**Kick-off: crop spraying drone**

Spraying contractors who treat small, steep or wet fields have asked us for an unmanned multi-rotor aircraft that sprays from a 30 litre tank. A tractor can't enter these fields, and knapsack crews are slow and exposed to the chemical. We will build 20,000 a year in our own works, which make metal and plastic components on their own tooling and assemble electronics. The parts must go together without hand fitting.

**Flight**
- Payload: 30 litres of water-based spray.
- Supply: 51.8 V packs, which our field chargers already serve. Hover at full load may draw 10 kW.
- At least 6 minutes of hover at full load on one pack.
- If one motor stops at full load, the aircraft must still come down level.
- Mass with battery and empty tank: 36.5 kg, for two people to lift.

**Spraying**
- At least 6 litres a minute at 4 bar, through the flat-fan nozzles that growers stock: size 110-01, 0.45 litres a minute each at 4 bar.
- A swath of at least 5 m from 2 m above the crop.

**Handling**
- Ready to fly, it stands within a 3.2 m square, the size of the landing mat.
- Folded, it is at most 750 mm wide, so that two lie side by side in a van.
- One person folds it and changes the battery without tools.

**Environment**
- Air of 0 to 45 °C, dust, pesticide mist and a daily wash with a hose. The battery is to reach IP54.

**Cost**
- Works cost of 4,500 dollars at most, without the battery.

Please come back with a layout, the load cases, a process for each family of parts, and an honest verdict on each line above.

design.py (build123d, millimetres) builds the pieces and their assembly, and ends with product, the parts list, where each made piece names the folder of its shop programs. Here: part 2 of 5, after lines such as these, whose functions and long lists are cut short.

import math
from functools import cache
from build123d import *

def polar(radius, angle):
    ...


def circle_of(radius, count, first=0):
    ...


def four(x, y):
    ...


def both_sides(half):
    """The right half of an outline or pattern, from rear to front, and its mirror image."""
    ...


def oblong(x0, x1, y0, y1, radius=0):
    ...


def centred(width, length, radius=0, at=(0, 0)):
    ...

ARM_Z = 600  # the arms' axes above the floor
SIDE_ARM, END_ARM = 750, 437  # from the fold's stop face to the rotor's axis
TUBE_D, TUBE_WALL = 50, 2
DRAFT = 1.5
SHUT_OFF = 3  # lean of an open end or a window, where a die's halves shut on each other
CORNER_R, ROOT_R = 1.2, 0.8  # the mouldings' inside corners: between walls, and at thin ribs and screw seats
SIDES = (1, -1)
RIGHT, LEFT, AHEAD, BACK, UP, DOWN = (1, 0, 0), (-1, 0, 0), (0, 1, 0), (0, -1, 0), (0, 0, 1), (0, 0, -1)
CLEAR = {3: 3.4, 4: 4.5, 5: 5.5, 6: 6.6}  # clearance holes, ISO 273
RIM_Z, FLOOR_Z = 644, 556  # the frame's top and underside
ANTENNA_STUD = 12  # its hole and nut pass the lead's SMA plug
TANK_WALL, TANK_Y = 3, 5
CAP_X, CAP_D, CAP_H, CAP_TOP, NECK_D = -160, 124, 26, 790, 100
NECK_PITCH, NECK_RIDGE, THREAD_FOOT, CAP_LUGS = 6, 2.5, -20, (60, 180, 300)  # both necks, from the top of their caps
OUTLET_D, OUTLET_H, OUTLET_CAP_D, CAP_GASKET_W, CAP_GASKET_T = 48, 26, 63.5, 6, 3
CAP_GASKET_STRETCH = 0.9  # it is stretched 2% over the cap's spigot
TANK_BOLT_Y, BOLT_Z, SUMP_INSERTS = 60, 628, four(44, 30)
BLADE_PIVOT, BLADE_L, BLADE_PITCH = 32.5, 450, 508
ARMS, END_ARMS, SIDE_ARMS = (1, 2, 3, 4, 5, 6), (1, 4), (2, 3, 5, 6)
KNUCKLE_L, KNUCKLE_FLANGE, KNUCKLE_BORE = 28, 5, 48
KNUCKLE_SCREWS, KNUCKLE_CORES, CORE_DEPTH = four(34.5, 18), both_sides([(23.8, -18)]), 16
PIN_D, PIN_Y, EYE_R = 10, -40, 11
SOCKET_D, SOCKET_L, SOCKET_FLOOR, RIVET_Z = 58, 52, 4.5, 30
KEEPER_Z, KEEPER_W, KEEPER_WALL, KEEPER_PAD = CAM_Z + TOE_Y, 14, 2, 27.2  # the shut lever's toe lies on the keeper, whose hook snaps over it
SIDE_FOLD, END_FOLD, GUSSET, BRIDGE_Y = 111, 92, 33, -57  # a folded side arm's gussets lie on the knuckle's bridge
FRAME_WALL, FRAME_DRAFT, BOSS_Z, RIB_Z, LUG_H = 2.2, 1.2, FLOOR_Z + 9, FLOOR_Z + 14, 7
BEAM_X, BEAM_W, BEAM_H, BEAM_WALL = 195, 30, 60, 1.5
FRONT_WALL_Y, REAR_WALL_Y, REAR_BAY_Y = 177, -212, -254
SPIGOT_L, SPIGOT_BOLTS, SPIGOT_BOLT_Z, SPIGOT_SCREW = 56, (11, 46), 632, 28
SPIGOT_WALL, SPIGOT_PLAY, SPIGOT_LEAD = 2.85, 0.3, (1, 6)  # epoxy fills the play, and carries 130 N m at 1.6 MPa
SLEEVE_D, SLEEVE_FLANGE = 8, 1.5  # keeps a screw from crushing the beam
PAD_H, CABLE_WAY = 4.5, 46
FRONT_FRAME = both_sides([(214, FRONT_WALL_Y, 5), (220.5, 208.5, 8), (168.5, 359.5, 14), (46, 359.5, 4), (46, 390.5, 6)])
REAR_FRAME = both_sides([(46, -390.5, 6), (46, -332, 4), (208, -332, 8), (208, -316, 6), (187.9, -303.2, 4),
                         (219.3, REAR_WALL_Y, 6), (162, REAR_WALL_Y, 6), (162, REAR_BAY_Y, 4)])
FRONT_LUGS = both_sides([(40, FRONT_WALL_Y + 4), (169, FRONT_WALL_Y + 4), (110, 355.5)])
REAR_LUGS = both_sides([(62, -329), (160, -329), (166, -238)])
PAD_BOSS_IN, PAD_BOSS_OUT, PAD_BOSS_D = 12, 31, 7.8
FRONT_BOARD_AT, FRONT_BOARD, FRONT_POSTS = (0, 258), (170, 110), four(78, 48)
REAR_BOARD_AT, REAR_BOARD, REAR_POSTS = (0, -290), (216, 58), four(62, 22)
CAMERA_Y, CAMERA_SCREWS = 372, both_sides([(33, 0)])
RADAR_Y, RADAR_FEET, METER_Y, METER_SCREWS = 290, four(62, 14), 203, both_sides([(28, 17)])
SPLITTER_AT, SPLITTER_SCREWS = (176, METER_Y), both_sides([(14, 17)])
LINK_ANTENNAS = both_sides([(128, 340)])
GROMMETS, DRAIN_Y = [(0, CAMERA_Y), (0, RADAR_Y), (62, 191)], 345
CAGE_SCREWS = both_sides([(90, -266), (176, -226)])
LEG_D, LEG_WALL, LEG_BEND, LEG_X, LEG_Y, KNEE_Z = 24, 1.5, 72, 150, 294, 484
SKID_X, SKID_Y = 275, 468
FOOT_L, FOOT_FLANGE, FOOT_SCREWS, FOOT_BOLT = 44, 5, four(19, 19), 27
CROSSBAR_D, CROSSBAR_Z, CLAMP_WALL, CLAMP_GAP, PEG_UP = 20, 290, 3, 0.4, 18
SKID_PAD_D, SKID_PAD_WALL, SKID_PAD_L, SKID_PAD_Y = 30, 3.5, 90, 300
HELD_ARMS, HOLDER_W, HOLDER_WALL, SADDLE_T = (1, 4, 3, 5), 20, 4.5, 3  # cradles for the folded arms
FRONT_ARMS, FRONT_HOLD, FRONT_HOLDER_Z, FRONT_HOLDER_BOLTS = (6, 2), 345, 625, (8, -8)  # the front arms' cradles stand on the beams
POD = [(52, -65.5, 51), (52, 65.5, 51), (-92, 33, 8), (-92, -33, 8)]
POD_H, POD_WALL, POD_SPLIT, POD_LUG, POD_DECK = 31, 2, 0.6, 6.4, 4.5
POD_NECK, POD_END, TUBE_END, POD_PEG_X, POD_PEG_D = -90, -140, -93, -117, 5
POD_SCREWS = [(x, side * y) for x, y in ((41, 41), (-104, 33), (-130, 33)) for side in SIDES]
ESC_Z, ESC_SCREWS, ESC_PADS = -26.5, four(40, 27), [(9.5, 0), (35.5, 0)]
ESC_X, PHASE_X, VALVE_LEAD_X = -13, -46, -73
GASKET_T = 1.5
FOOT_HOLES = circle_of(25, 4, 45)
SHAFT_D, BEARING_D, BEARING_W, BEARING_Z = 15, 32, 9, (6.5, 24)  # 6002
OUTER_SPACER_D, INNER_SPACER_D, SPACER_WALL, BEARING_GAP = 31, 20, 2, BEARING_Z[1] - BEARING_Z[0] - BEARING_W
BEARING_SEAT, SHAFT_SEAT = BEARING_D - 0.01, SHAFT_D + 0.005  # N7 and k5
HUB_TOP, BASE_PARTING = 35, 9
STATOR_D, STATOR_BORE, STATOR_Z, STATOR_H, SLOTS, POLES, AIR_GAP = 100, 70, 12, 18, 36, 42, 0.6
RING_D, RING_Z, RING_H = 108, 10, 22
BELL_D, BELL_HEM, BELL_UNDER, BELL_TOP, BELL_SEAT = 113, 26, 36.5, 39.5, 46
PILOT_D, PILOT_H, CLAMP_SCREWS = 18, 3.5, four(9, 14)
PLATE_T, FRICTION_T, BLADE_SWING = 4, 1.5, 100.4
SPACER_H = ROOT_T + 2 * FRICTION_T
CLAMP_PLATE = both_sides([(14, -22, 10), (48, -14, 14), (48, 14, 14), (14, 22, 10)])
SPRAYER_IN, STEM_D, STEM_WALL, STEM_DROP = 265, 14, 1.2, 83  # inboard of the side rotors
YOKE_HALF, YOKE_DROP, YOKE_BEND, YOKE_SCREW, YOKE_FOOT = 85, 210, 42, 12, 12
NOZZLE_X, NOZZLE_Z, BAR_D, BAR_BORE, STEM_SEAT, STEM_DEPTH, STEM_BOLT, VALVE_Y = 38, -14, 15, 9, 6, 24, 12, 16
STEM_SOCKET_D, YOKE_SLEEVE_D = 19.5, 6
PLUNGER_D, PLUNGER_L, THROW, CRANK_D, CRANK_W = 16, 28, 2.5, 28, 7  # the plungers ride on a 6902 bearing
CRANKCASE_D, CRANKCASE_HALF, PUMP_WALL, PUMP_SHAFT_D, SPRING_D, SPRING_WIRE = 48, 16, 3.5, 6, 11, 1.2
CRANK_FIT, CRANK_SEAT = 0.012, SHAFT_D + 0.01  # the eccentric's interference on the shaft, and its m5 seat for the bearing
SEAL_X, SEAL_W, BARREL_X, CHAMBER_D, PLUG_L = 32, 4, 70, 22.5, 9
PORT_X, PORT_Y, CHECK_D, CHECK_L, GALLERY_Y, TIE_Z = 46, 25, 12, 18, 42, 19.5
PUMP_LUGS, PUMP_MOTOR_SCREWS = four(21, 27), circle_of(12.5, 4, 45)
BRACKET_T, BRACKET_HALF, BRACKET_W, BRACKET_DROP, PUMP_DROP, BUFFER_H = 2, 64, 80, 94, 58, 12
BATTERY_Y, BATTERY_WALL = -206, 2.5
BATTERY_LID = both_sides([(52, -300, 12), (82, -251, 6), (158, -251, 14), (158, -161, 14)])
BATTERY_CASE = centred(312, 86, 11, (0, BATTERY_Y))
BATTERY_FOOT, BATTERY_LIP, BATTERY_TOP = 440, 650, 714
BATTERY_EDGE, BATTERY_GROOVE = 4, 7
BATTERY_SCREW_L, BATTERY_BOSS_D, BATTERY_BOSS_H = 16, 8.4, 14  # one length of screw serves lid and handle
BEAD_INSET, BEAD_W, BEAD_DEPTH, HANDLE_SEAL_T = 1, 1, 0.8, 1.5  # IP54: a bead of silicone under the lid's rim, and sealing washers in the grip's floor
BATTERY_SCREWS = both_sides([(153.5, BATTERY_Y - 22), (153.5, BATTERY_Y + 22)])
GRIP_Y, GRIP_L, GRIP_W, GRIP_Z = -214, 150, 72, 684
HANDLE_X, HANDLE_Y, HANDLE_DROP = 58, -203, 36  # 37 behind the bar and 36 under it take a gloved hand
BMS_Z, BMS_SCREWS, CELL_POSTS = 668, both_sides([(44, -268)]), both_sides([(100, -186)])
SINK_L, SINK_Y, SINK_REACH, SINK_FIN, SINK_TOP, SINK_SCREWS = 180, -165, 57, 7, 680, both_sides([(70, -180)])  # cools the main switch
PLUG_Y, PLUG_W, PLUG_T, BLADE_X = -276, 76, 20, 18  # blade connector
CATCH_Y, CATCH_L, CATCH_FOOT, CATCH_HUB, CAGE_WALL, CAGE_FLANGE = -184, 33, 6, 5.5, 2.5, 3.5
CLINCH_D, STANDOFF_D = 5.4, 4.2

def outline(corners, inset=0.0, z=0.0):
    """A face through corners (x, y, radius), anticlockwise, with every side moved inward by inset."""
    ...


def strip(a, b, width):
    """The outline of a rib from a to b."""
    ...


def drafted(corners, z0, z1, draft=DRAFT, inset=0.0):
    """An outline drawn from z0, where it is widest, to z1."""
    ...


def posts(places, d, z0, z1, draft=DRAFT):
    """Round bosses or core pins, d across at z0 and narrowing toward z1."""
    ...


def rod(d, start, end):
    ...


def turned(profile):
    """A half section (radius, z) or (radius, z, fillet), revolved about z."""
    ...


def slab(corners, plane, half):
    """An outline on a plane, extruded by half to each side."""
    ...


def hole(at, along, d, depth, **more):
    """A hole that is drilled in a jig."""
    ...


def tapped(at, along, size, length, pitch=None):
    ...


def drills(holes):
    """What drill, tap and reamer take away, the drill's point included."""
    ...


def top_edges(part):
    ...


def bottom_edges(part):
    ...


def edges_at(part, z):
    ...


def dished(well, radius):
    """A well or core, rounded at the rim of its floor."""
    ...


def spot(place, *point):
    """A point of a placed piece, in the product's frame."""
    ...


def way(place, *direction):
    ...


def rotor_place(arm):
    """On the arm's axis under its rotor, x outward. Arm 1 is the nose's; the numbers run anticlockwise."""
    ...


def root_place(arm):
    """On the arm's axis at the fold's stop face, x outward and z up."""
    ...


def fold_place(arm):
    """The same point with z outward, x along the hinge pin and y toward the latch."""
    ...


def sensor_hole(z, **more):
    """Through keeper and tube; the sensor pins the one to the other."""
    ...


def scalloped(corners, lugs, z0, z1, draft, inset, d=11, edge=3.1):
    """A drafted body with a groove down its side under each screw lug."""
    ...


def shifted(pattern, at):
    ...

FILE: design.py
def floor_threads(end):
    """The tapped bosses in the floor of the front (1) or rear (-1) frame: (x, y, size)."""
    small = shifted(CAMERA_SCREWS, (0, end * CAMERA_Y))
    if end > 0:
        small += [*shifted(FRONT_POSTS, FRONT_BOARD_AT), *shifted(RADAR_FEET, (0, RADAR_Y)), *shifted(METER_SCREWS, (0, METER_Y)),
                  *both_sides(shifted(SPLITTER_SCREWS, SPLITTER_AT))]
    else:
        small += [*shifted(REAR_POSTS, REAR_BOARD_AT), *CAGE_SCREWS]
    return [*((x, y, 4) for x, y in small), *((x, y, 5) for x, y in both_sides(shifted(FOOT_SCREWS, (LEG_X, end * LEG_Y))))]


def frame_plan(end):
    """Outline, screw lugs, arms and the wall that faces the tank."""
    return (FRONT_FRAME, FRONT_LUGS, (1, 2, 6), FRONT_WALL_Y) if end > 0 else (REAR_FRAME, REAR_LUGS, (4, 3, 5), REAR_WALL_Y)


def spigots(end, inset=0.0):
    """The channels that enter the side beams; the trunk cables run through them."""
    wall = frame_plan(end)[3]
    half, tip, (ease, lead_in) = BEAM_W / 2 - BEAM_WALL - SPIGOT_PLAY, SPIGOT_L + 2 * inset, SPIGOT_LEAD
    nose = [(half, tip, 0)] if inset else [(half, tip - lead_in, 0), (half - ease, tip, 0)]
    sole = RIM_Z - BEAM_H + BEAM_WALL
    channel = drafted(both_sides([(half, -3 - 4.2 * inset, 0), *nose]), RIM_Z, sole + 2.3 * inset, 1.3 if inset else 0.7, inset)
    channel = channel.split(Plane((0, tip - lead_in, sole), z_dir=(0, -ease, lead_in)))
    channel = channel.split(Plane((0, SPIGOT_L, RIM_Z), z_dir=(0, *polar(1, 180 - SHUT_OFF))))
    return [channel.moved(Pos(side * BEAM_X, wall) * Rot(0, 0, 90 + 90 * end)) for side in SIDES]


def spigot_roots(end):
    """The wall is thicker where the spigots grow from it."""
    wall = frame_plan(end)[3]
    return [drafted(centred(54, 17, 3, (side * (BEAM_X + 5), wall)), FLOOR_Z + 1, RIM_Z + 2, FRAME_DRAFT) for side in SIDES]


def beam_rebate(end):
    wall = frame_plan(end)[3]
    return drafted(oblong(-300, 300, *sorted((wall, wall - end * 120))), RIM_Z - BEAM_WALL - 2 * SPIGOT_PLAY, RIM_Z, 0)


@cache
def frame_form(end, inset):
    corners, lugs, _, _ = frame_plan(end)
    return scalloped(corners, lugs, RIM_Z, FLOOR_Z, FRAME_DRAFT, inset)


def pad_bosses(arm):
    return [tuple(spot(root_place(arm), -KNUCKLE_L - PAD_BOSS_IN, side * PAD_BOSS_OUT, 0)[:2]) for side in SIDES]


def pillar_cores(arms, grown=0.0):
    """Core pins that hollow the pillars' feet."""
    return [core for arm in arms for core in posts(pad_bosses(arm), 5.4 + 2 * grown, FLOOR_Z, FLOOR_Z + 20 + grown, 2)]


def deck_screws(end):
    _, lugs, arms, _ = frame_plan(end)
    return [*lugs, *(boss for arm in arms for boss in pad_bosses(arm))]


def pad_wall(arm):
    """The thick wall behind a knuckle, with two pillars that lead its moment into floor and deck."""
    wall = drafted(oblong(-KNUCKLE_L - PAD_H - 6.4, -KNUCKLE_L + 4, -45, 45), FLOOR_Z, RIM_Z + 1, FRAME_DRAFT)
    pillars = [drafted(centred(PAD_BOSS_D, PAD_BOSS_D, 3.5, (-KNUCKLE_L - PAD_BOSS_IN, side * PAD_BOSS_OUT)), RIM_Z + 1, FLOOR_Z, -0.7) for side in SIDES]
    return (wall + pillars).moved(root_place(arm) * Pos(0, 0, -ARM_Z))


def slide_way(arm):
    """The die's slide for a knuckle's pad draws along x or y."""
    return Vector([round(v) for v in way(root_place(arm), 1, 0, 0)])


def pad_post(arm, at, d, depth, draft):
    """A boss or core pin on a knuckle's pad, which leans along that slide."""
    face = fold_place(arm) * Pos(*at, -KNUCKLE_L)
    far = Wire.make_circle(d / 2 - depth * math.tan(math.radians(draft)))
    return Solid.make_loft([Wire.make_circle(d / 2).moved(face), far.moved(Pos(slide_way(arm) * -depth) * face)], ruled=True)


@cache
def frame_casting(end):
    _, lugs, arms, _ = frame_plan(end)
    floor = FLOOR_Z + FRAME_WALL
    if end > 0:
        ribs = [((-220, 246), (220, 246)), ((-200, 324), (200, 324)), *(((x, 170), (x, 365)) for x in (-92, -16, 16, 92))]
    else:
        ribs = [((-200, -294), (200, -294)), *(((x, -250), (x, -395)) for x in (-115, -18, 18, 115))]
    with BuildPart() as frame:
        add([frame_form(end, 0), *spigots(end)])
        for arm in arms:  # a ring and four bosses carry each knuckle
            add([pad_post(arm, (0, 0), CABLE_WAY + 8, PAD_H + 2.5, -3), *(pad_post(arm, at, 10.5, PAD_H + 2.5, -3) for at in KNUCKLE_SCREWS)])
        add(frame_form(end, FRAME_WALL) - [pad_wall(arm) for arm in arms] - spigot_roots(end) - [drafted(strip(a, b, 2.6), floor, RIB_Z, 2.8) for a, b in ribs],
            mode=Mode.SUBTRACT)
        add(beam_rebate(end), mode=Mode.SUBTRACT)
        add(spigots(end, SPIGOT_WALL), mode=Mode.SUBTRACT)
        add([boss for x, y, size in floor_threads(end) for boss in posts([(x, y)], 2 * size + 2, floor, BOSS_Z, 4)])
        add(posts(lugs, 12.5, RIM_Z, RIM_Z - LUG_H, 2))
        add([pin for x, y, size in floor_threads(end) for pin in posts([(x, y)], size - 1, BOSS_Z, FLOOR_Z + FRAME_WALL / 2, 2)], mode=Mode.SUBTRACT)
        add(pillar_cores(arms), mode=Mode.SUBTRACT)
        add([pad_post(arm, (0, 0), CABLE_WAY, 18, 3) for arm in arms], mode=Mode.SUBTRACT)
    return frame.part


def spigot_holes(x, end):
    """Through beam and spigot: the sleeve's size in their right walls, the bolt's in their left."""
    return [hole((x + BEAM_W / 2, frame_plan(end)[3] - end * along, SPIGOT_BOLT_Z), LEFT, d, depth)
            for along in SPIGOT_BOLTS for d, depth in ((SLEEVE_D + 0.1, BEAM_W / 2), (5.3, BEAM_W + 1))]


def frame_holes(end):
    _, _, arms, wall = frame_plan(end)
    holes = [*(tapped((x, y, FLOOR_Z), UP, size, BOSS_Z - FLOOR_Z + 2) for x, y, size in floor_threads(end)),
             *(tapped((x, y, RIM_Z), DOWN, 4, LUG_H + 2) for x, y in deck_screws(end))]
    holes += [tapped(spot(fold_place(arm), x, y, -KNUCKLE_L), way(fold_place(arm), *DOWN), 5, 12.5) for arm in arms for x, y in KNUCKLE_SCREWS]
    holes += [hole((x, y, FLOOR_Z), UP, 16, 4) for x, y in (GROMMETS if end > 0 else [(0, -CAMERA_Y)])]
    holes += [hole((0, end * DRAIN_Y, FLOOR_Z), UP, 5, 4), *(hole((x, y, FLOOR_Z), UP, ANTENNA_STUD + 0.2, 4) for x, y in LINK_ANTENNAS if end > 0)]
    for side in SIDES:
        holes += spigot_holes(side * BEAM_X, end)
        holes.append(tapped((side * BEAM_X, wall - end * SPIGOT_SCREW, RIM_Z - BEAM_H + BEAM_WALL), UP, 4, 9))
    return holes


def machined(casting, holes):
    with BuildPart() as piece:
        add(casting)
        add(drills(holes), mode=Mode.SUBTRACT)
    return piece.part


def make_front_frame():
    return machined(frame_casting(1), frame_holes(1))


def make_rear_frame():
    return machined(frame_casting(-1), frame_holes(-1))


def beam_holes():
    walls = ((FRONT_WALL_Y, -1), (REAR_WALL_Y, 1))
    return [*spigot_holes(0, 1), *spigot_holes(0, -1),
            *(hole(spot(Pos(-BEAM_X, 0) * front_holder_place(6), x, 0, 0), LEFT, SLEEVE_D + 0.1, BEAM_W + 1) for x in FRONT_HOLDER_BOLTS),
            *(hole((0, wall + inward * SPIGOT_SCREW, RIM_Z - BEAM_H), UP, CLEAR[4], 3) for wall, inward in walls),
            *(hole((BEAM_W / 2, TANK_Y + end * TANK_BOLT_Y, BOLT_Z), (-1, 0, 0), SLEEVE_D + 0.1, BEAM_W + 1) for end in SIDES),
            hole((0, CATCH_Y, RIM_Z), DOWN, 7, 3)]


def make_side_beam():
    with BuildPart() as beam:
        with BuildSketch(Plane.XZ.offset(-FRONT_WALL_Y)), Locations((0, RIM_Z - BEAM_H / 2)):
            Rectangle(BEAM_W, BEAM_H)
            Rectangle(BEAM_W - 2 * BEAM_WALL, BEAM_H - 2 * BEAM_WALL, mode=Mode.SUBTRACT)
        extrude(amount=FRONT_WALL_Y - REAR_WALL_Y)
        fillet(beam.edges().filter_by(Axis.Y).filter_by(lambda edge: abs(edge.center().X) > BEAM_W / 2 - 0.1), BEAM_WALL)
        add(drills(beam_holes()), mode=Mode.SUBTRACT)
    return beam.part


def leg_points():
    """The corners of the right landing frame, from its rear socket to its front one."""
    half = [(SKID_X, SKID_Y, SKID_PAD_D / 2), (LEG_X, LEG_Y, KNEE_Z), (LEG_X, LEG_Y, FLOOR_Z)]
    return [*(Vector(x, -y, z) for x, y, z in reversed(half)), *map(Vector, half)]


def leg_at(z):
    """The middle of the right front leg at a height."""
    foot, knee = leg_points()[3:5]
    return foot + (knee - foot) * ((z - foot.Z) / (knee.Z - foot.Z))


def bent_tube(points, d, wall, radius, holes):
    with BuildPart() as tube:
        with BuildLine() as path:
            start = points[0]
            for a, corner, b in zip(points, points[1:], points[2:]):
                before, after = (corner - a).normalized(), (b - corner).normalized()
                leg = radius * math.tan(math.radians(before.get_angle(after)) / 2)
                Line(start, corner - before * leg)
                start = corner + after * leg
                TangentArc(corner - before * leg, start, tangent=before)
            Line(start, points[-1])
        with BuildSketch(Plane(points[0], z_dir=points[1] - points[0])):
            Circle(d / 2)
            Circle(d / 2 - wall, mode=Mode.SUBTRACT)
        sweep(path=path.line)
        add(drills(holes), mode=Mode.SUBTRACT)
    return tube.part


def folded_place(arm):
    return fold_place(arm) * Pos(0, PIN_Y, 0) * Rot(END_FOLD if arm in END_ARMS else SIDE_FOLD, 0, 0) * Pos(0, -PIN_Y, 0)


def holder_span(arm):
    """The shortest way from the middle of a crossbar or front leg to the axis of a folded arm."""
    root, joint = root_place(arm).position, leg_at(CROSSBAR_Z)
    if arm in END_ARMS:
        ends = [(side * joint.X, math.copysign(joint.Y, root.Y), joint.Z) for side in SIDES]
    else:
        ends = [(math.copysign(corner.X, root.X), corner.Y, corner.Z) for corner in leg_points()[3:5]]
    return Edge.make_line(*ends).closest_points(Edge.make_line(*(spot(folded_place(arm), 0, 0, z) for z in (0, SIDE_ARM))))


def holder_place(arm):
    """On the gear's tube, z toward the folded arm and y along it."""
    start, end = holder_span(arm)
    along = Vector(way(folded_place(arm), 0, 0, -1 if arm == 3 else 1))
    return Plane(start, x_dir=along.cross(end - start), z_dir=end - start).location


def holder_foot(arm):
    return (CROSSBAR_D if arm in END_ARMS else LEG_D) / 2 + SADDLE_T


def cradle(mouth, leg, window):
    """A springy jaw for an arm's tube, open toward its own +y, on a hollow leg. The tube spreads it by 3 as it snaps in."""
    r, centre = TUBE_D / 2, [tuple(mouth.position)[:2]]
    with BuildPart() as holder:
        for z in (HOLDER_W / 2, -HOLDER_W / 2):
            add([*posts(centre, TUBE_D + 2 * HOLDER_WALL, 0, z), drafted(leg, 0, z)])
        for z in (HOLDER_W / 2, -HOLDER_W / 2):
            add([*posts(centre, TUBE_D, 0, z, -DRAFT), drafted(window, 0, z, -DRAFT),
                 drafted(both_sides([(r - 1.5, 0, 0), (r - 1.5, 9.5, 0), (r, 13, 0), (r + 8, 13, 0), (r + 8, 32, 0)]), 0, z, -DRAFT).moved(mouth)],
                mode=Mode.SUBTRACT)
    return holder.part


def holder_moulding(arm):
    """Its foot is on y = 0, and its mouth faces the way that the arm comes from."""
    start, end = holder_span(arm)
    reach, wall = round((end - start).length - holder_foot(arm), 1), HOLDER_WALL
    across, _, out = way(holder_place(arm).inverse() * folded_place(arm), 0, 1, 0)
    return cradle(Pos(0, reach) * Rot(0, 0, round(math.degrees(math.atan2(-across, out)))),
                  both_sides([(11, 0, 2), (19, reach - 15, 0)]),
                  [(0, reach - 31.5, TUBE_D / 2 + wall), *both_sides([(-15, reach - 26, 1), (-8, wall, 1)])])


def front_holder_place(arm):
    """On the beam's outer face: x downward, y outward and z along the folded arm."""
    x, y, z = spot(folded_place(arm), 0, 0, FRONT_HOLD)
    _, run, rise = way(folded_place(arm), *UP)
    side = math.copysign(1, x)
    foot = (side * (BEAM_X + BEAM_W / 2), y + (z - FRONT_HOLDER_Z) * rise / run, FRONT_HOLDER_Z)
    return Plane(foot, x_dir=(0, -rise, run), z_dir=(0, side * run, side * rise)).location


def front_holder_moulding():
    x, y, _ = (round(v, 1) for v in spot(front_holder_place(6).inverse() * folded_place(6), 0, 0, FRONT_HOLD))
    wall = HOLDER_WALL
    return cradle(Pos(x, y), [(-17, 0, 2), (34, 0, 2), (34, 7, 2), (x + 24, y + 5, 0), (x, y - 26, 0)],
                  [(-17, wall, 1), (32, wall, 1), (x + 30, y - 4.5, 1), (x + 22, y - 24.5, 27), (x + 6.5, y - 29, 1)])


def front_holder_holes():
    return [hole((x, 0, 0), AHEAD, 5.2, HOLDER_WALL + 1) for x in FRONT_HOLDER_BOLTS]


def make_front_holder():
    return machined(front_holder_moulding(), front_holder_holes())


def holder_holes():
    return [hole((0, 0, 0), (0, 1, 0), 5.2, HOLDER_WALL + 1)]


def make_end_holder():
    return machined(holder_moulding(1), holder_holes())


def make_side_holder():
    return machined(holder_moulding(5), holder_holes())


def landing_frame_holes():
    """Both legs are drilled for a holder, so that one frame serves both sides."""
    (x, y, z), (i, j, k) = spot(holder_place(5), 0, 0, LEG_D / 2), way(holder_place(5), *DOWN)
    return [*(hole((LEG_X + LEG_D / 2, end * LEG_Y, FLOOR_Z - FOOT_BOLT), (-1, 0, 0), 5.2, LEG_D + 1) for end in SIDES),
            *(hole((x, end * y, z), (i, end * j, k), 5.2, LEG_D + 1) for end in SIDES)]


def make_landing_frame():
    return bent_tube(leg_points(), LEG_D, LEG_WALL, LEG_BEND, landing_frame_holes())


@cache
def leg_socket_casting():
    with BuildPart() as socket:
        add(drafted(centred(50, 50, 6), 0, FOOT_FLANGE, 3))
        add([*posts([(0, 0)], LEG_D + 9, FOOT_FLANGE, FOOT_L, 1), drafted(centred(LEG_D + 11, 12, 1.5), FOOT_FLANGE, FOOT_L, 0.8)])
        add(posts([(0, 0)], LEG_D - 0.3, FOOT_L, 0), mode=Mode.SUBTRACT)
    return socket.part


def leg_socket_holes():
    return [hole((0, 0, FOOT_L), DOWN, LEG_D + 0.2, FOOT_L + 1, countersink=LEG_D + 1.2), hole((18, 0, FOOT_BOLT), (-1, 0, 0), 5.2, 37),
            *(hole((x, y, 0), UP, CLEAR[5], FOOT_FLANGE + 1) for x, y in FOOT_SCREWS)]


def make_leg_socket():
    return machined(leg_socket_casting(), leg_socket_holes())


def tee_screws(main, branch, lean):
    beside = Rot(0, 0, lean)
    return [(0, -main / 2 - 8), *(tuple(spot(beside, side * (branch / 2 + 8), main / 2 + 15, 0)[:2]) for side in SIDES)]


def tee_form(main, branch, lean, wall, overrun=0):
    """Two tubes that meet in a tee, grown by wall: the main one along x, the branch leaning off y."""
    half, reach = branch / 2 + 15 + overrun, main / 2 + 32 + overrun
    limits = [drafted(centred(2 * half, 200), 0, 40, SHUT_OFF), drafted(oblong(-50, 50, -10, reach), 0, 40, SHUT_OFF)]
    return [rod(main + 2 * wall, (-60, 0, 0), (60, 0, 0)) & limits[0], (rod(branch + 2 * wall, (0, 0, 0), (0, 90, 0)) & limits[1]).moved(Rot(0, 0, lean))]


def tee_half(main, branch, lean):
    """Half of a clamp for such a tee; three screws draw two halves shut."""
    screws = tee_screws(main, branch, lean)
    with BuildPart() as half:
        add(tee_form(main, branch, lean, CLAMP_WALL))
        add(drafted(oblong(-8, 8, -main / 2 - 14, 0, 5), 0, CLAMP_GAP + 3.6, 3))
        add(drafted(oblong(-branch / 2 - 13.5, branch / 2 + 13.5, 0, main / 2 + 22, 5), 0, CLAMP_GAP + 3.6, 3).moved(Rot(0, 0, lean)))
        add(tee_form(main, branch, lean, 0, 5), mode=Mode.SUBTRACT)
        add(posts([(0, main / 2 + PEG_UP)], 4, branch / 2 + 1, branch / 2 - 2)[0].moved(Rot(0, 0, lean)))  # enters a cross hole of the branch
        add(posts(screws, CLEAR[4], 0, 5, -DRAFT), mode=Mode.SUBTRACT)
        split(bisect_by=Plane.XY.offset(CLAMP_GAP))
    return half.part


def leg_lean():
    return 90 - (leg_at(0) - leg_at(100)).get_angle(Vector(1, 0, 0))


def make_gear_clamp_left():
    return tee_half(LEG_D, CROSSBAR_D, leg_lean())


def make_gear_clamp_right():
    return tee_half(LEG_D, CROSSBAR_D, -leg_lean())


def plain_tube(d, wall, start, end, holes=()):
    with BuildPart() as tube:
        with BuildSketch(Plane.XY.offset(start)):
            Circle(d / 2)
            Circle(d / 2 - wall, mode=Mode.SUBTRACT)
        extrude(amount=end - start)
        if holes:
            add(drills(holes), mode=Mode.SUBTRACT)
    return tube.part


def crossbar_half():
    return round(leg_at(CROSSBAR_Z).X) - 16


def gear_clamp_place(x, y):
    """Where a crossbar meets the leg in the quarter of (x, y): x down the leg, y toward the crossbar."""
    joint, foot = (Vector(math.copysign(p.X, x), math.copysign(p.Y, y), p.Z) for p in (leg_at(CROSSBAR_Z), leg_at(0)))
    return Plane(joint, x_dir=foot - joint, z_dir=(foot - joint).cross(Vector(-x, 0, 0))).location


def crossbar_place(arm):
    return holder_place(arm) * Rot(0, 90, 0)


def crossbar_holes():
    pegs = [crossbar_place(1).inverse() * gear_clamp_place(side, 1) * Rot(0, 0, leg_lean()) for side in SIDES]
    return [hole((CROSSBAR_D / 2, 0, 0), LEFT, 5.2, CROSSBAR_D + 1),
            *(hole(spot(peg, 0, LEG_D / 2 + PEG_UP, CROSSBAR_D / 2), way(peg, *DOWN), 4.1, CROSSBAR_D + 1) for peg in pegs)]


def make_crossbar():
    return plain_tube(CROSSBAR_D, LEG_WALL, -crossbar_half(), crossbar_half(), crossbar_holes())


def make_skid_pad():
    return plain_tube(SKID_PAD_D, SKID_PAD_WALL, -SKID_PAD_L / 2, SKID_PAD_L / 2)


@cache
def pod_form(inset):
    with BuildPart() as form:
        add(drafted(POD, 0, POD_H - inset, 2, inset))
        fillet(top_edges(form), 5 - inset)
    return form.part


def pod_socket(d, start, end):
    along, up = polar(1, -SHUT_OFF)
    span = drafted(oblong(start - 1, end, -50, 50), 0, POD_H, 2).split(Plane((start, 0, 0), z_dir=(along, 0, up)))
    return rod(d, (POD_END - 10, 0, 0), (0, 0, 0)) & span


@cache
def pod_half():
    """What mount and case share: half a drum and half a tube clamp."""
    with BuildPart() as half:
        add([pod_form(0), drafted(POD, 0, 3.5, 3, -2.5), pod_socket(TUBE_D + 6, POD_END, POD_NECK)])
        add(drafted(oblong(POD_END + 3, POD_NECK - 7, -39, 39, 6), 0, POD_SPLIT + POD_LUG, 3))
        for x, y in POD_SCREWS[:2]:
            add(drafted(oblong(45, math.hypot(x, y) + 5.5, -5.5, 5.5, 5), 0, POD_SPLIT + POD_LUG, 3).moved(Rot(0, 0, math.degrees(math.atan2(y, x)))))
        add([pod_form(POD_WALL), pod_socket(TUBE_D, POD_END - 5, TUBE_END + 1), pod_socket(TUBE_D - 6, POD_END - 5, POD_NECK + 5)], mode=Mode.SUBTRACT)
        add(posts([(POD_PEG_X, 0)], POD_PEG_D, TUBE_D / 2 + 0.5, TUBE_D / 2 - TUBE_WALL, 3))  # clocks the motor on the tube, and keeps it there
        split(bisect_by=Plane.XY.offset(POD_SPLIT))
    return half.part


@cache
def motor_mount_casting():
    roof = POD_H - POD_WALL
    with BuildPart() as mount:
        add(pod_half())
        add(posts([(0, 0)], 66, roof, POD_H - POD_DECK, 10))
        for y in (-12, 12):
            add(drafted(strip((-100, y), (60, y), 2.6), roof, roof - 8, 3.5) & pod_form(POD_WALL / 2))
        add(posts([(0, 0)], BEARING_D - 0.2, POD_H, POD_H + BEARING_Z[0] - 0.1, 2))  # pilot, which also keeps the lower bearing in
        add(posts([(0, 0)], BEARING_D - 5, POD_H + BEARING_Z[0], POD_H - 1.5, 4), mode=Mode.SUBTRACT)
    return mount.part


def motor_mount_holes():
    return [*(tapped((x, y, POD_SPLIT), UP, 4, POD_LUG + 1.5) for x, y in POD_SCREWS), hole((PHASE_X, 0, POD_H), DOWN, 16, 3),
            *(hole((x, y, POD_H), DOWN, CLEAR[5], POD_DECK + 1) for x, y in FOOT_HOLES)]


def make_motor_mount():
    return machined(motor_mount_casting(), motor_mount_holes())


@cache
def controller_case_casting():
    """Drawn floor up, as it leaves the die."""
    with BuildPart() as case:
        add(pod_half())
        add(posts(shifted(ESC_SCREWS, (ESC_X, 0)), 7, POD_H - POD_WALL, -ESC_Z, 8))
        add(posts(shifted(ESC_SCREWS, (ESC_X, 0)), 11, POD_H, POD_H + 5, 3))
        for y in range(-32, 33, 8):  # cooling fins
            add(drafted(oblong(-56 if abs(y) < 30 else -30, math.sqrt(44**2 - y**2), y - 1.2, y + 1.2), POD_H, POD_H + 8, 3.5))
        for side in SIDES:  # feet for the end arms' spray yoke
            add(posts([(0, side * YOKE_SCREW)], 10, POD_H, POD_H + YOKE_FOOT, 3))
            add(posts([(0, side * YOKE_SCREW)], 3.2, POD_H + YOKE_FOOT, POD_H + 3, 2), mode=Mode.SUBTRACT)
    return case.part


def controller_case_holes():
    return [*(hole((x, y, POD_SPLIT), UP, CLEAR[4], POD_LUG + 0.5) for x, y in POD_SCREWS), hole((VALVE_LEAD_X, 0, POD_H), DOWN, 16, 3),
            *(tapped((x, y, -ESC_Z), UP, 3, 6) for x, y in shifted(ESC_SCREWS, (ESC_X, 0))),
            *(tapped((0, side * YOKE_SCREW, POD_H + YOKE_FOOT), DOWN, 4, 8) for side in SIDES)]


def make_controller_case():
    return machined(controller_case_casting(), controller_case_holes())


def make_pod_gasket():
    with BuildPart() as gasket:
        with BuildSketch():
            add(outline(POD, -2.3))
            with Locations(POD_SCREWS[:2]):
                Circle(5.5)
                Circle(CLEAR[4] / 2, mode=Mode.SUBTRACT)
            add([outline(POD, POD_WALL), outline(oblong(POD_END, -60, -TUBE_D / 2, TUBE_D / 2))], mode=Mode.SUBTRACT)
        extrude(amount=GASKET_T)
    return gasket.part

@cache
def motor_base_casting():
    seat, stack_top = STATOR_BORE / 2, STATOR_Z + STATOR_H
    with BuildPart() as base:
        add(turned([(15.7, -0.4), (19.2, -0.4), (19.6, BASE_PARTING), (18.8, HUB_TOP), (13.5, HUB_TOP), (13.5, 32.6), (14.7, 32.6)]))
        add(turned([(seat - 3.4, BASE_PARTING), (seat + 2.5, BASE_PARTING), (seat + 2.3, STATOR_Z + 0.4),
                    (seat + 0.7, STATOR_Z + 0.4), (seat + 0.3, stack_top), (seat - 2.6, stack_top)]))
        for angle in range(0, 360, 45):
            add(drafted(strip(polar(17.5, angle + 22.5), polar(seat - 1, angle + 22.5), 3.4), BASE_PARTING, stack_top - 4, 2.4))
        add([*posts(FOOT_HOLES, 13, BASE_PARTING, -0.4, 3), *(drafted(strip((0.68 * x, 0.68 * y), (x, y), 11), BASE_PARTING, -0.4, 3) for x, y in FOOT_HOLES)])
        add(posts(FOOT_HOLES, 4, -0.4, BASE_PARTING, 3), mode=Mode.SUBTRACT)
    return base.part


def motor_base_holes():
    return [tapped((x, y, 0), UP, 5, BASE_PARTING + 2) for x, y in FOOT_HOLES]


def make_motor_base():
    bore, lip, seat, top = BEARING_SEAT / 2, BEARING_Z[1] + BEARING_W, STATOR_BORE / 2 - 0.02, STATOR_Z + STATOR_H
    with BuildPart() as base:
        add(motor_base_casting())
        add(turned([(0, -1), (40, -1), (40, 0), (bore + 0.5, 0), (bore, 0.5), (bore, lip), (0, lip)]), mode=Mode.SUBTRACT)
        add(turned([(seat, STATOR_Z), (seat + 2, STATOR_Z), (seat + 2, BASE_PARTING - 1), (40, BASE_PARTING - 1),
                    (40, top), (seat - 0.5, top), (seat, top - 0.5)]), mode=Mode.SUBTRACT)
        add(drills(motor_base_holes()), mode=Mode.SUBTRACT)
    return base.part


def make_bearing_spacer():
    return plain_tube(OUTER_SPACER_D, SPACER_WALL, 0, BEARING_GAP)


def make_shaft_spacer():
    return plain_tube(INNER_SPACER_D, SPACER_WALL, 0, BEARING_GAP)


@cache
def motor_bell_casting():
    nose, ledge, rim = BEARING_Z[1] + BEARING_W - 0.4, RING_Z + RING_H - 0.4, RING_D / 2
    with BuildPart() as bell:
        add(turned([(7.2, nose), (9.7, nose), (10, BELL_UNDER, 0.8), (rim - 2.4, BELL_UNDER, 1.5), (rim - 2, ledge),
                    (rim - 0.7, ledge), (rim - 0.3, BELL_HEM), (BELL_D / 2, BELL_HEM),
                    (BELL_D / 2 - 0.5, BELL_TOP, 3), (11.8, BELL_TOP), (11.5, BELL_SEAT), (7.2, BELL_SEAT), (6.7, BELL_UNDER + 1.5)]))
        add([*posts(CLAMP_SCREWS, 10.5, BELL_TOP, BELL_SEAT, 3),
             *(drafted(strip((0.55 * x, 0.55 * y), (x, y), 7), BELL_TOP, BELL_SEAT, 3) for x, y in CLAMP_SCREWS)])
        for angle in range(30, 360, 60):  # these ribs fan air through the windings
            add(drafted(strip(polar(10, angle), polar(50, angle), 2.6), BELL_TOP, BELL_TOP + 3, 6))
        add(posts(circle_of(35, 6), 23, BELL_TOP, BELL_UNDER, 0), mode=Mode.SUBTRACT)
        add(posts(CLAMP_SCREWS, 3.2, BELL_SEAT, BELL_UNDER + 1.5, 3), mode=Mode.SUBTRACT)
    return bell.part


def motor_bell_holes():
    return [tapped((x, y, BELL_SEAT), DOWN, 4, BELL_SEAT - BELL_UNDER + 1.5) for x, y in CLAMP_SCREWS]


def make_motor_bell():
    nose, ledge, rim, bore = BEARING_Z[1] + BEARING_W, RING_Z + RING_H, RING_D / 2 + 0.03, SHAFT_D / 2 - 0.02
    with BuildPart() as bell:
        add(motor_bell_casting())
        add(turned([(0, BELL_HEM), (rim + 0.4, BELL_HEM), (rim, BELL_HEM + 0.4), (rim, ledge), (12, ledge), (12, nose),
                    (bore, nose), (bore, BELL_SEAT), (0, BELL_SEAT)]), mode=Mode.SUBTRACT)
        add(drills(motor_bell_holes()), mode=Mode.SUBTRACT)
    return bell.part


def motor_shaft_holes():
    return [tapped((0, 0, BEARING_Z[0] - 0.5), UP, 6, 11)]


def motor_shaft_profile(stock=0.0):
    r, foot, top = SHAFT_SEAT / 2, BEARING_Z[0] - 0.5, BELL_SEAT + PILOT_H
    return [(0, foot), (r - 0.5, foot), (r + stock, foot + 0.5 + stock), (r + stock, BELL_SEAT), (PILOT_D / 2, BELL_SEAT),
            (PILOT_D / 2, top - 0.6), (PILOT_D / 2 - 0.6, top), (0, top)]


def make_motor_shaft():
    return machined(turned(motor_shaft_profile()), motor_shaft_holes())


def make_stator_stack():
    with BuildPart() as stack:
        with BuildSketch(Plane.XY.offset(STATOR_Z)):
            Circle(STATOR_BORE / 2 + 3)
            Circle(STATOR_BORE / 2, mode=Mode.SUBTRACT)
            with PolarLocations(STATOR_D / 2 - 7, SLOTS):
                Rectangle(12, 3)
            with PolarLocations(STATOR_D / 2 - 0.9, SLOTS):
                Rectangle(1.6, 6.6)
        extrude(amount=STATOR_H)
    return stack.part


def make_stator_winding():
    inner, outer = STATOR_BORE / 2 + 3.2, STATOR_D / 2 - 1.8
    coil = slab(centred(6.4, STATOR_H + 7, 3), Plane.YZ, (outer - inner) / 2) - slab(centred(3, STATOR_H), Plane.YZ, 10)
    with BuildPart() as winding:
        with Locations((0, 0, STATOR_Z + STATOR_H / 2)), PolarLocations((inner + outer) / 2, SLOTS):
            add(coil)
        add(turned(oblong(inner + 1, outer - 1, STATOR_Z - 4.5, STATOR_Z - 2.5)))  # the phases' links
    return winding.part


def make_magnet_ring():
    with BuildPart() as ring:
        with BuildSketch(Plane.XY.offset(RING_Z)):
            Circle(RING_D / 2)
            Circle(RING_D / 2 - 1.6, mode=Mode.SUBTRACT)
            with PolarLocations(STATOR_D / 2 + AIR_GAP + 1, POLES):
                Rectangle(2, 6.2)
        extrude(amount=RING_H)
    return ring.part


def plate(corners, thickness, holes, windows=()):
    """A flat piece with round holes (x, y, d) and windows."""
    with BuildPart() as flat:
        with BuildSketch():
            add(outline(corners))
            for x, y, d in holes:
                with Locations((x, y)):
                    Circle(d / 2, mode=Mode.SUBTRACT)
            for window in windows:
                add(outline(window), mode=Mode.SUBTRACT)
        extrude(amount=thickness)
    return flat.part


def sized(places, d):
    return [(x, y, d) for x, y in places]


def clamp_plate_holes():
    return [*sized(CLAMP_SCREWS, CLEAR[4]), (0, 0, PILOT_D + 0.2), *sized(both_sides([(BLADE_PIVOT, 0)]), 8.2)]


def make_clamp_plate():
    return plate(CLAMP_PLATE, PLATE_T, clamp_plate_holes())


def make_clamp_spacer():
    with BuildPart() as spacer:
        add(posts(CLAMP_SCREWS, 9.4, 0, SPACER_H))
        add(drafted(centred(25, 31, 4), 0, SPACER_H))
        add([*posts([(0, 0)], PILOT_D + 2, SPACER_H, 0, 3), *posts(CLAMP_SCREWS, CLEAR[4] + 1.1, SPACER_H, 0, 2.8)], mode=Mode.SUBTRACT)
    return spacer.part


def make_arm_tube(arm):
    """z from the fold's stop face. Each side arm's is drilled for the slant of its hinge."""
    pod = fold_place(arm).inverse() * rotor_place(arm)
    rivets = [hole((side * (TUBE_D / 2 + 1), 0, RIVET_Z), (-side, 0, 0), 4.1, 5) for side in SIDES]
    pegs = [hole(spot(pod, POD_PEG_X, 0, side * (TUBE_D / 2 + 1)), way(pod, 0, 0, -side), POD_PEG_D + 0.1, 5) for side in SIDES]
    return plain_tube(TUBE_D, TUBE_WALL, SOCKET_FLOOR, (END_ARM if arm in END_ARMS else SIDE_ARM) + TUBE_END, [*rivets, *pegs, sensor_hole(KEEPER_Z)])


def screw_cap(neck, d, height, ribs):
    """A ribbed cap, closed at z = 0. Three lugs run in the neck's thread; they are moulded through windows outside the seal."""
    bore, tip = neck / 2 + NECK_RIDGE + 0.2, neck / 2 + 0.3
    with BuildPart() as cap:
        add(turned([(0, 0), (0, -2.5), (bore, -2.5), (bore + 0.4, -height), (bore + 2.4, -height), (bore + 2.9, -2.5), (d / 2, -2.5), (d / 2 - 0.1, 0, 2)]))
        with PolarLocations(0, ribs):
            add(drafted(oblong(bore + 1, d / 2 - 0.3, -1.2, 1.2), -2.5, 2 - height, 1))
        for angle in CAP_LUGS:
            z = THREAD_FOOT + NECK_PITCH * (0.5 + angle / 360)
            add(drafted(oblong(tip, bore + 1, -4, 4), z + 1.25, z - 1.15, 0).moved(Rot(0, 0, angle)))
            add(cap_window(neck, angle), mode=Mode.SUBTRACT)
    return cap.part


def cap_window(neck, angle):
    lug_top = THREAD_FOOT + NECK_PITCH * (0.5 + angle / 360) + 1.25
    return drafted(oblong(neck / 2 + 0.3, neck / 2 + NECK_RIDGE + 0.6, -4, 4), lug_top, 0, -SHUT_OFF).moved(Rot(0, 0, angle))


def make_filler_cap():
    with BuildPart() as cap:
        add(screw_cap(NECK_D, CAP_D, CAP_H, 18))
        add(turned(oblong(NECK_D / 2 - CAP_GASKET_W - 2, NECK_D / 2 - CAP_GASKET_W + 0.04, -2.5 - CAP_GASKET_T, -2.5)))  # holds the gasket
        Cylinder(6, 6, mode=Mode.SUBTRACT)  # for the vent
    return cap.part


def make_outlet_cap():
    with BuildPart() as cap:
        add(screw_cap(OUTLET_D, OUTLET_CAP_D, 20, 12))
        Cylinder(19, 6, mode=Mode.SUBTRACT)  # the strainer's tails come through
    return cap.part


def make_cap_gasket():
    return plain_tube(NECK_D, CAP_GASKET_W + CAP_GASKET_STRETCH, 0, CAP_GASKET_T)


def make_stem_clamp():
    return tee_half(TUBE_D, STEM_D, 0)


def stem_holes():
    """Two bolt holes at right angles let one stem serve left and right arms."""
    return [hole((0, STEM_D / 2, -TUBE_D / 2 - PEG_UP), BACK, 4.1, STEM_D + 1),
            *(hole((*polar(STEM_D / 2, angle), STEM_BOLT - STEM_DROP), (*polar(-1, angle), 0), 4.2, STEM_D + 1) for angle in (45, 135))]


def make_spray_stem():
    return plain_tube(STEM_D, STEM_WALL, -STEM_DROP, -TUBE_D / 2, stem_holes())


def yoke_points():
    top = -POD_H - YOKE_FOOT - STEM_D / 2
    return [Vector(0, -YOKE_HALF, -YOKE_DROP), Vector(0, -YOKE_HALF, top), Vector(0, YOKE_HALF, top), Vector(0, YOKE_HALF, -YOKE_DROP)]


def yoke_holes():
    return [*(hole((0, side * YOKE_SCREW, -POD_H - YOKE_FOOT), DOWN, YOKE_SLEEVE_D + 0.1, STEM_D + 1) for side in SIDES),
            *(hole((0, side * (YOKE_HALF + STEM_D / 2), STEM_BOLT - YOKE_DROP), (0, -side, 0), 4.2, STEM_D + 1) for side in SIDES)]


def make_spray_yoke():
    return bent_tube(yoke_points(), STEM_D, STEM_WALL, YOKE_BEND, yoke_holes())


def gallery_core(half):
    """The core pin of a bar that lies along x and is open at +x."""
    return posts([(0, 0)], BAR_BORE - 0.2, half + 20, -half - 4, 0.5)[0].moved(Plane.YZ.location)


def gallery_bar(half):
    return turned([(0, -half - 8), (BAR_D / 2 - 2, -half - 7.5), (BAR_D / 2, -half - 5), (BAR_D / 2, half + 20), (0, half + 20)]).moved(Plane.YZ.location)


def valve_port():
    return posts([(0, 0)], BAR_BORE - 0.2, -VALVE_Y, -1, 3)[0].moved(Plane.XZ.location)


@cache
def nozzle_body_moulding():
    """A bar with two nozzle seats below, the stem's socket above and the valve's port in front."""
    seats, top = both_sides([(NOZZLE_X, 0)]), STEM_SEAT + STEM_DEPTH
    with BuildPart() as body:
        add([gallery_bar(NOZZLE_X), rod(BAR_D + 0.6, (0, 0, 0), (0, VALVE_Y, 0))])
        add([*posts(seats, BAR_D + 1.6, 0, NOZZLE_Z), *posts([(0, 0)], STEM_SOCKET_D, 0, top, 1)])
        add([gallery_core(NOZZLE_X), *posts(seats, BAR_BORE - 0.2, NOZZLE_Z, -1, 3), *posts([(0, 0)], STEM_D + 0.5, top, STEM_SEAT, 0.5)], mode=Mode.SUBTRACT)
        add(valve_port(), mode=Mode.SUBTRACT)
    return body.part


def nozzle_body_holes():
    return [*(tapped((side * NOZZLE_X, 0, NOZZLE_Z), UP, 10, 10, 1) for side in SIDES), tapped((NOZZLE_X + 20, 0, 0), (-1, 0, 0), 10, 10, 1),
            tapped((0, VALVE_Y, 0), (0, -1, 0), 10, 10, 1), hole((11, 0, STEM_SEAT + STEM_BOLT), (-1, 0, 0), 4.2, 23)]


def make_nozzle_body():
    return machined(nozzle_body_moulding(), nozzle_body_holes())


def port_towers(height):
    """The valve seats and tie-bolt bosses that the pump's body and manifolds share, along z."""
    return [*posts(both_sides([(PORT_X, 0)]), CHECK_D + 7, 0, height, 1), *posts(four(PORT_X, TIE_Z), 10, 0, height, 1),
            *(drafted(strip((x, -TIE_Z), (x, TIE_Z), 3), 0, height, 1) for x in (PORT_X, -PORT_X))]


def port_cores(height):
    ports = both_sides([(PORT_X, 0)])
    return [*posts(ports, CHECK_D + 0.4, height, height - CHECK_L / 2, 0.6), *posts(ports, BAR_BORE, height, 0, 1),
            *posts(four(PORT_X, TIE_Z), CLEAR[4], 0, height, -0.6)]


def barrel_core(side):
    guide, chamber = PLUNGER_D / 2, CHAMBER_D / 2
    core = turned([(0, 15), (guide - 0.4, 15), (guide - 0.2, SEAL_X), (chamber - 0.25, SEAL_X),
                   (chamber - 0.25, SEAL_X + 3), (chamber + 0.07, BARREL_X), (0, BARREL_X)])
    return core.moved(Rot(0, side * 90, 0))


def crankcase_core():
    return dished(posts([(0, 0)], CRANKCASE_D - 2 * PUMP_WALL + 0.6, CRANKCASE_HALF, PUMP_WALL - CRANKCASE_HALF, 1)[0], CORNER_R)


@cache
def pump_body_moulding():
    """Crankcase, both barrels and the four valve seats in one; it is drawn along y."""
    r, half, wall = CRANKCASE_D / 2, CRANKCASE_HALF, PUMP_WALL
    guide, chamber = PLUNGER_D / 2, CHAMBER_D / 2
    barrel = turned([(0, 10), (guide + wall, 10), (guide + wall, SEAL_X - 5, CORNER_R), (chamber + wall, SEAL_X - 2), (chamber + wall, BARREL_X), (0, BARREL_X)])
    with BuildPart() as towers:
        add(port_towers(PORT_Y))
        webs = towers.faces().filter_by(lambda face: abs(face.normal_at().X) > 0.99 and face.geom_type != GeomType.CONE)
        fillet(webs.edges().filter_by(lambda edge: edge.length > PORT_Y - 1), CORNER_R)
    with BuildPart() as flange:
        add(drafted(both_sides([(26, -33, 5), (27.5, 0, 0), (26, 33, 5)]), 0, half, 0))
        add(slab([(0, half - wall - 0.3, 0), (40, half - wall + 0.15, 0), (40, half, 0), (-40, half, 0), (-40, half - wall + 0.15, 0)], Plane.YZ, 30), mode=Mode.INTERSECT)
        Cylinder(r, 2 * half)
        fillet(flange.edges().filter_by(GeomType.ELLIPSE).filter_by(lambda edge: edge.length > r), CORNER_R)
    with BuildPart() as body:
        Cylinder(r, 2 * half, rotation=(0, 0, 90))
        add([barrel.moved(Rot(0, side * 90, 0)) for side in SIDES])
        fillet(body.edges(Select.NEW), CORNER_R)
        add([flange.part, *(towers.part.moved(Rot(side * 90, 0, 0)) for side in SIDES)])
        add(crankcase_core(), mode=Mode.SUBTRACT)
        for side in SIDES:
            add([barrel_core(side), *(pin.moved(Rot(side * 90, 0, 0)) for pin in port_cores(PORT_Y))], mode=Mode.SUBTRACT)
    return body.part


def pump_body_holes():
    holes = [hole((x, y, -CRANKCASE_HALF), UP, d, PUMP_WALL + 1) for x, y, d in [(0, 0, 12.1), *sized(PUMP_MOTOR_SCREWS, CLEAR[3])]]
    holes += [hole((x, y, CRANKCASE_HALF), DOWN, CLEAR[4], PUMP_WALL + 1) for x, y in PUMP_LUGS]
    for side in SIDES:
        holes += [tapped((side * BARREL_X, 0, 0), (-side, 0, 0), 24, PLUG_L + 2.5, 1.5),
                  hole((side * SEAL_X, 0, 0), (-side, 0, 0), PLUNGER_D - 0.2, 15, ream=PLUNGER_D + 0.1)]
    return holes


def make_pump_body():
    return machined(pump_body_moulding(), pump_body_holes())


def manifold_core(side):
    """One of the two core pins that meet in the gallery's middle."""
    return posts([(0, 0)], BAR_BORE - 0.2, side * (PORT_X + 20), 0, 0.5)[0].moved(Plane.YZ.location)


@cache
def pump_manifold_moulding():
    """The hose goes into one end; the other takes the damper on the suction side, and the relief valve on the delivery side."""
    with BuildPart() as manifold:
        add([rod(BAR_D, (-PORT_X - 20, 0, 0), (PORT_X + 20, 0, 0)), *port_towers(GALLERY_Y - PORT_Y)])
        add([*map(manifold_core, SIDES), *port_cores(GALLERY_Y - PORT_Y)], mode=Mode.SUBTRACT)
    return manifold.part


def pump_manifold_holes():
    return [tapped((side * (PORT_X + 20), 0, 0), (-side, 0, 0), 10, 10, 1) for side in SIDES]


def make_pump_manifold():
    return machined(pump_manifold_moulding(), pump_manifold_holes())


def flatted(d, z0, z1):
    """The pump motor's shaft section, with its flat."""
    return posts([(0, 0)], d, z0, z1, 0)[0] & drafted(oblong(-d, d / 2 - 0.6, -d, d), z0, z1, 0)


def make_eccentric():
    with BuildPart() as eccentric:
        with Locations((0, THROW)):
            Cylinder(CRANK_SEAT / 2, CRANK_W)
        add(flatted(PUMP_SHAFT_D - CRANK_FIT, -CRANK_W, CRANK_W), mode=Mode.SUBTRACT)
    return eccentric.part


def plunger_profile(stock=0.0):
    r = PLUNGER_D / 2 + stock
    return [(0, 0), (r - 0.8 - stock, 0), (r, 0.8 + stock), (r, PLUNGER_L - 0.5 - stock), (r - 0.5 - stock, PLUNGER_L), (6, PLUNGER_L), (6, 4), (0, 4)]


def make_plunger():
    with BuildPart() as plunger:
        add(turned(plunger_profile()))
    return plunger.part


def spring_length():
    return BARREL_X - PLUG_L - CRANK_D / 2 - 4


def make_plunger_spring():
    return plain_tube(SPRING_D, SPRING_WIRE, 0, spring_length())


def make_pump_bracket():
    """A channel, its back on z = 0; each flange is the lid of a pump's crankcase."""
    t = BRACKET_T
    section = both_sides([(BRACKET_HALF - t, -t, t), (BRACKET_HALF - t, -BRACKET_DROP, 0), (BRACKET_HALF, -BRACKET_DROP, 0), (BRACKET_HALF, 0, 2 * t)])
    with BuildPart() as bracket:
        add(slab(section, Plane.XZ, BRACKET_W / 2))
        fillet(bracket.edges().filter_by(Axis.X).group_by(Axis.Z)[0], 3)
        add([*posts([(0, 0)], OUTLET_D + 17, 0, -t, 0), *posts(SUMP_INSERTS, CLEAR[5], 0, -t, 0)], mode=Mode.SUBTRACT)
        add([rod(CLINCH_D, (-BRACKET_HALF, y, z - PUMP_DROP), (BRACKET_HALF, y, z - PUMP_DROP)) for y, z in PUMP_LUGS], mode=Mode.SUBTRACT)
    return bracket.part


@cache
def battery_case_form(inset):
    return scalloped(BATTERY_CASE, BATTERY_SCREWS, BATTERY_LIP, BATTERY_FOOT, 1, inset, BATTERY_GROOVE, BATTERY_EDGE)


def battery_room():
    """The case's inside, with every corner rounded."""
    with BuildPart() as room:
        for z in (BATTERY_LIP, BATTERY_FOOT + BATTERY_WALL):
            with BuildSketch(Plane.XY.offset(z)) as level:
                inset = BATTERY_WALL + (BATTERY_LIP - z) * math.tan(math.radians(1))
                add(outline(BATTERY_CASE, inset))
                with Locations(BATTERY_SCREWS):
                    Circle(BATTERY_GROOVE / 2 + inset, mode=Mode.SUBTRACT)
                fillet(level.vertices(Select.LAST), BATTERY_EDGE - BATTERY_WALL)
        loft(ruled=True)
        fillet(bottom_edges(room), CORNER_R)
    return room.part


def bead_groove():
    """It takes the silicone that seals and bonds the lid all round, inside of its screws; the same silicone closes the gap round the socket."""
    floor = BATTERY_LIP - BEAD_DEPTH
    outer, inner = (drafted(BATTERY_LID, BATTERY_LIP, floor, draft, BEAD_INSET + step) - posts(BATTERY_SCREWS, BATTERY_BOSS_D + 2 * step, BATTERY_LIP, floor, -draft)
                    for step, draft in ((0, 3), (BEAD_W, -3)))
    return outer - inner


def make_battery_case():
    with BuildPart() as case:
        add([battery_case_form(0), drafted(BATTERY_LID, BATTERY_LIP, BATTERY_LIP - 3, 3)])
        fillet(case.faces().filter_by(Axis.Z).sort_by(Axis.Z)[1].inner_wires().edges(), CORNER_R)
        add(drafted(centred(2 * (BEAM_X - CATCH_L + 10), 22, 4, (0, CATCH_Y)), BATTERY_LIP, BATTERY_LIP - 3, 3))  # ledges for the catches
        add(battery_room(), mode=Mode.SUBTRACT)
        add([*posts(BATTERY_SCREWS, BATTERY_BOSS_D, BATTERY_LIP, BATTERY_LIP - BATTERY_BOSS_H, 1), *posts(BMS_SCREWS, 7.5, BATTERY_LIP, BMS_Z, 1)])
        fillet([edges_at(case, BATTERY_LIP).sort_by_distance((*post, BATTERY_LIP))[0] for post in BMS_SCREWS], ROOT_R)
        add([*posts(BATTERY_SCREWS, 3.5, BATTERY_LIP, BATTERY_LIP - BATTERY_BOSS_H, 0.5), *posts(BMS_SCREWS, 2.45, BMS_Z, BMS_Z - 10, 0.5),
             *posts(BMS_SCREWS, 3.6, BATTERY_LIP - 3, BMS_Z - 10, 1)], mode=Mode.SUBTRACT)
        add(drafted(centred(PLUG_W + 0.6, PLUG_T + 0.6, 3.3, (0, PLUG_Y)), BATTERY_LIP - 3, BATTERY_LIP, 3), mode=Mode.SUBTRACT)
        add(bead_groove(), mode=Mode.SUBTRACT)
    return case.part


@cache
def battery_lid_form(inset):
    with BuildPart() as form:
        add(drafted(BATTERY_LID, BATTERY_LIP, BATTERY_TOP - inset, 2, inset))
        fillet(top_edges(form), 8 - inset)
        grooves = [drafted(centred(30, 10, 4.5, (x + math.copysign(10, x), y)), BATTERY_LIP + BATTERY_WALL - inset, BATTERY_TOP, -1, -inset) for x, y in BATTERY_SCREWS]
        grip = drafted(centred(GRIP_L, GRIP_W, 14, (0, GRIP_Y)), BATTERY_TOP, GRIP_Z - inset, 8, -inset)  # room for the fingers
        add([*(groove if inset else dished(groove, ROOT_R) for groove in grooves), dished(grip, CORNER_R + inset)], mode=Mode.SUBTRACT)
        if inset == BATTERY_WALL:
            fillet(form.edges(Select.NEW) - edges_at(form, BATTERY_LIP), CORNER_R)
    return form.part


def sink_notch():
    """The heat sink's fins stand out through the lid's front wall; a bead of silicone seals the joint."""
    return drafted(oblong(-SINK_L / 2 - 1.8, SINK_L / 2 + 1.8, SINK_Y - 4, SINK_Y + 12), BATTERY_LIP, SINK_TOP - 3, 3)


def make_battery_lid():
    with BuildPart() as lid:
        add(battery_lid_form(0))
        add([battery_lid_form(BATTERY_WALL), sink_notch()], mode=Mode.SUBTRACT)
        add([*posts(BATTERY_SCREWS, CLEAR[4], BATTERY_LIP, BATTERY_LIP + 3, 0), *posts(both_sides([(HANDLE_X, HANDLE_Y)]), CLEAR[4], GRIP_Z, GRIP_Z - 3, 0),
             *posts([(0, PLUG_Y + 8)], 16.2, BATTERY_TOP, BATTERY_TOP - 3, 0)], mode=Mode.SUBTRACT)
    return lid.part
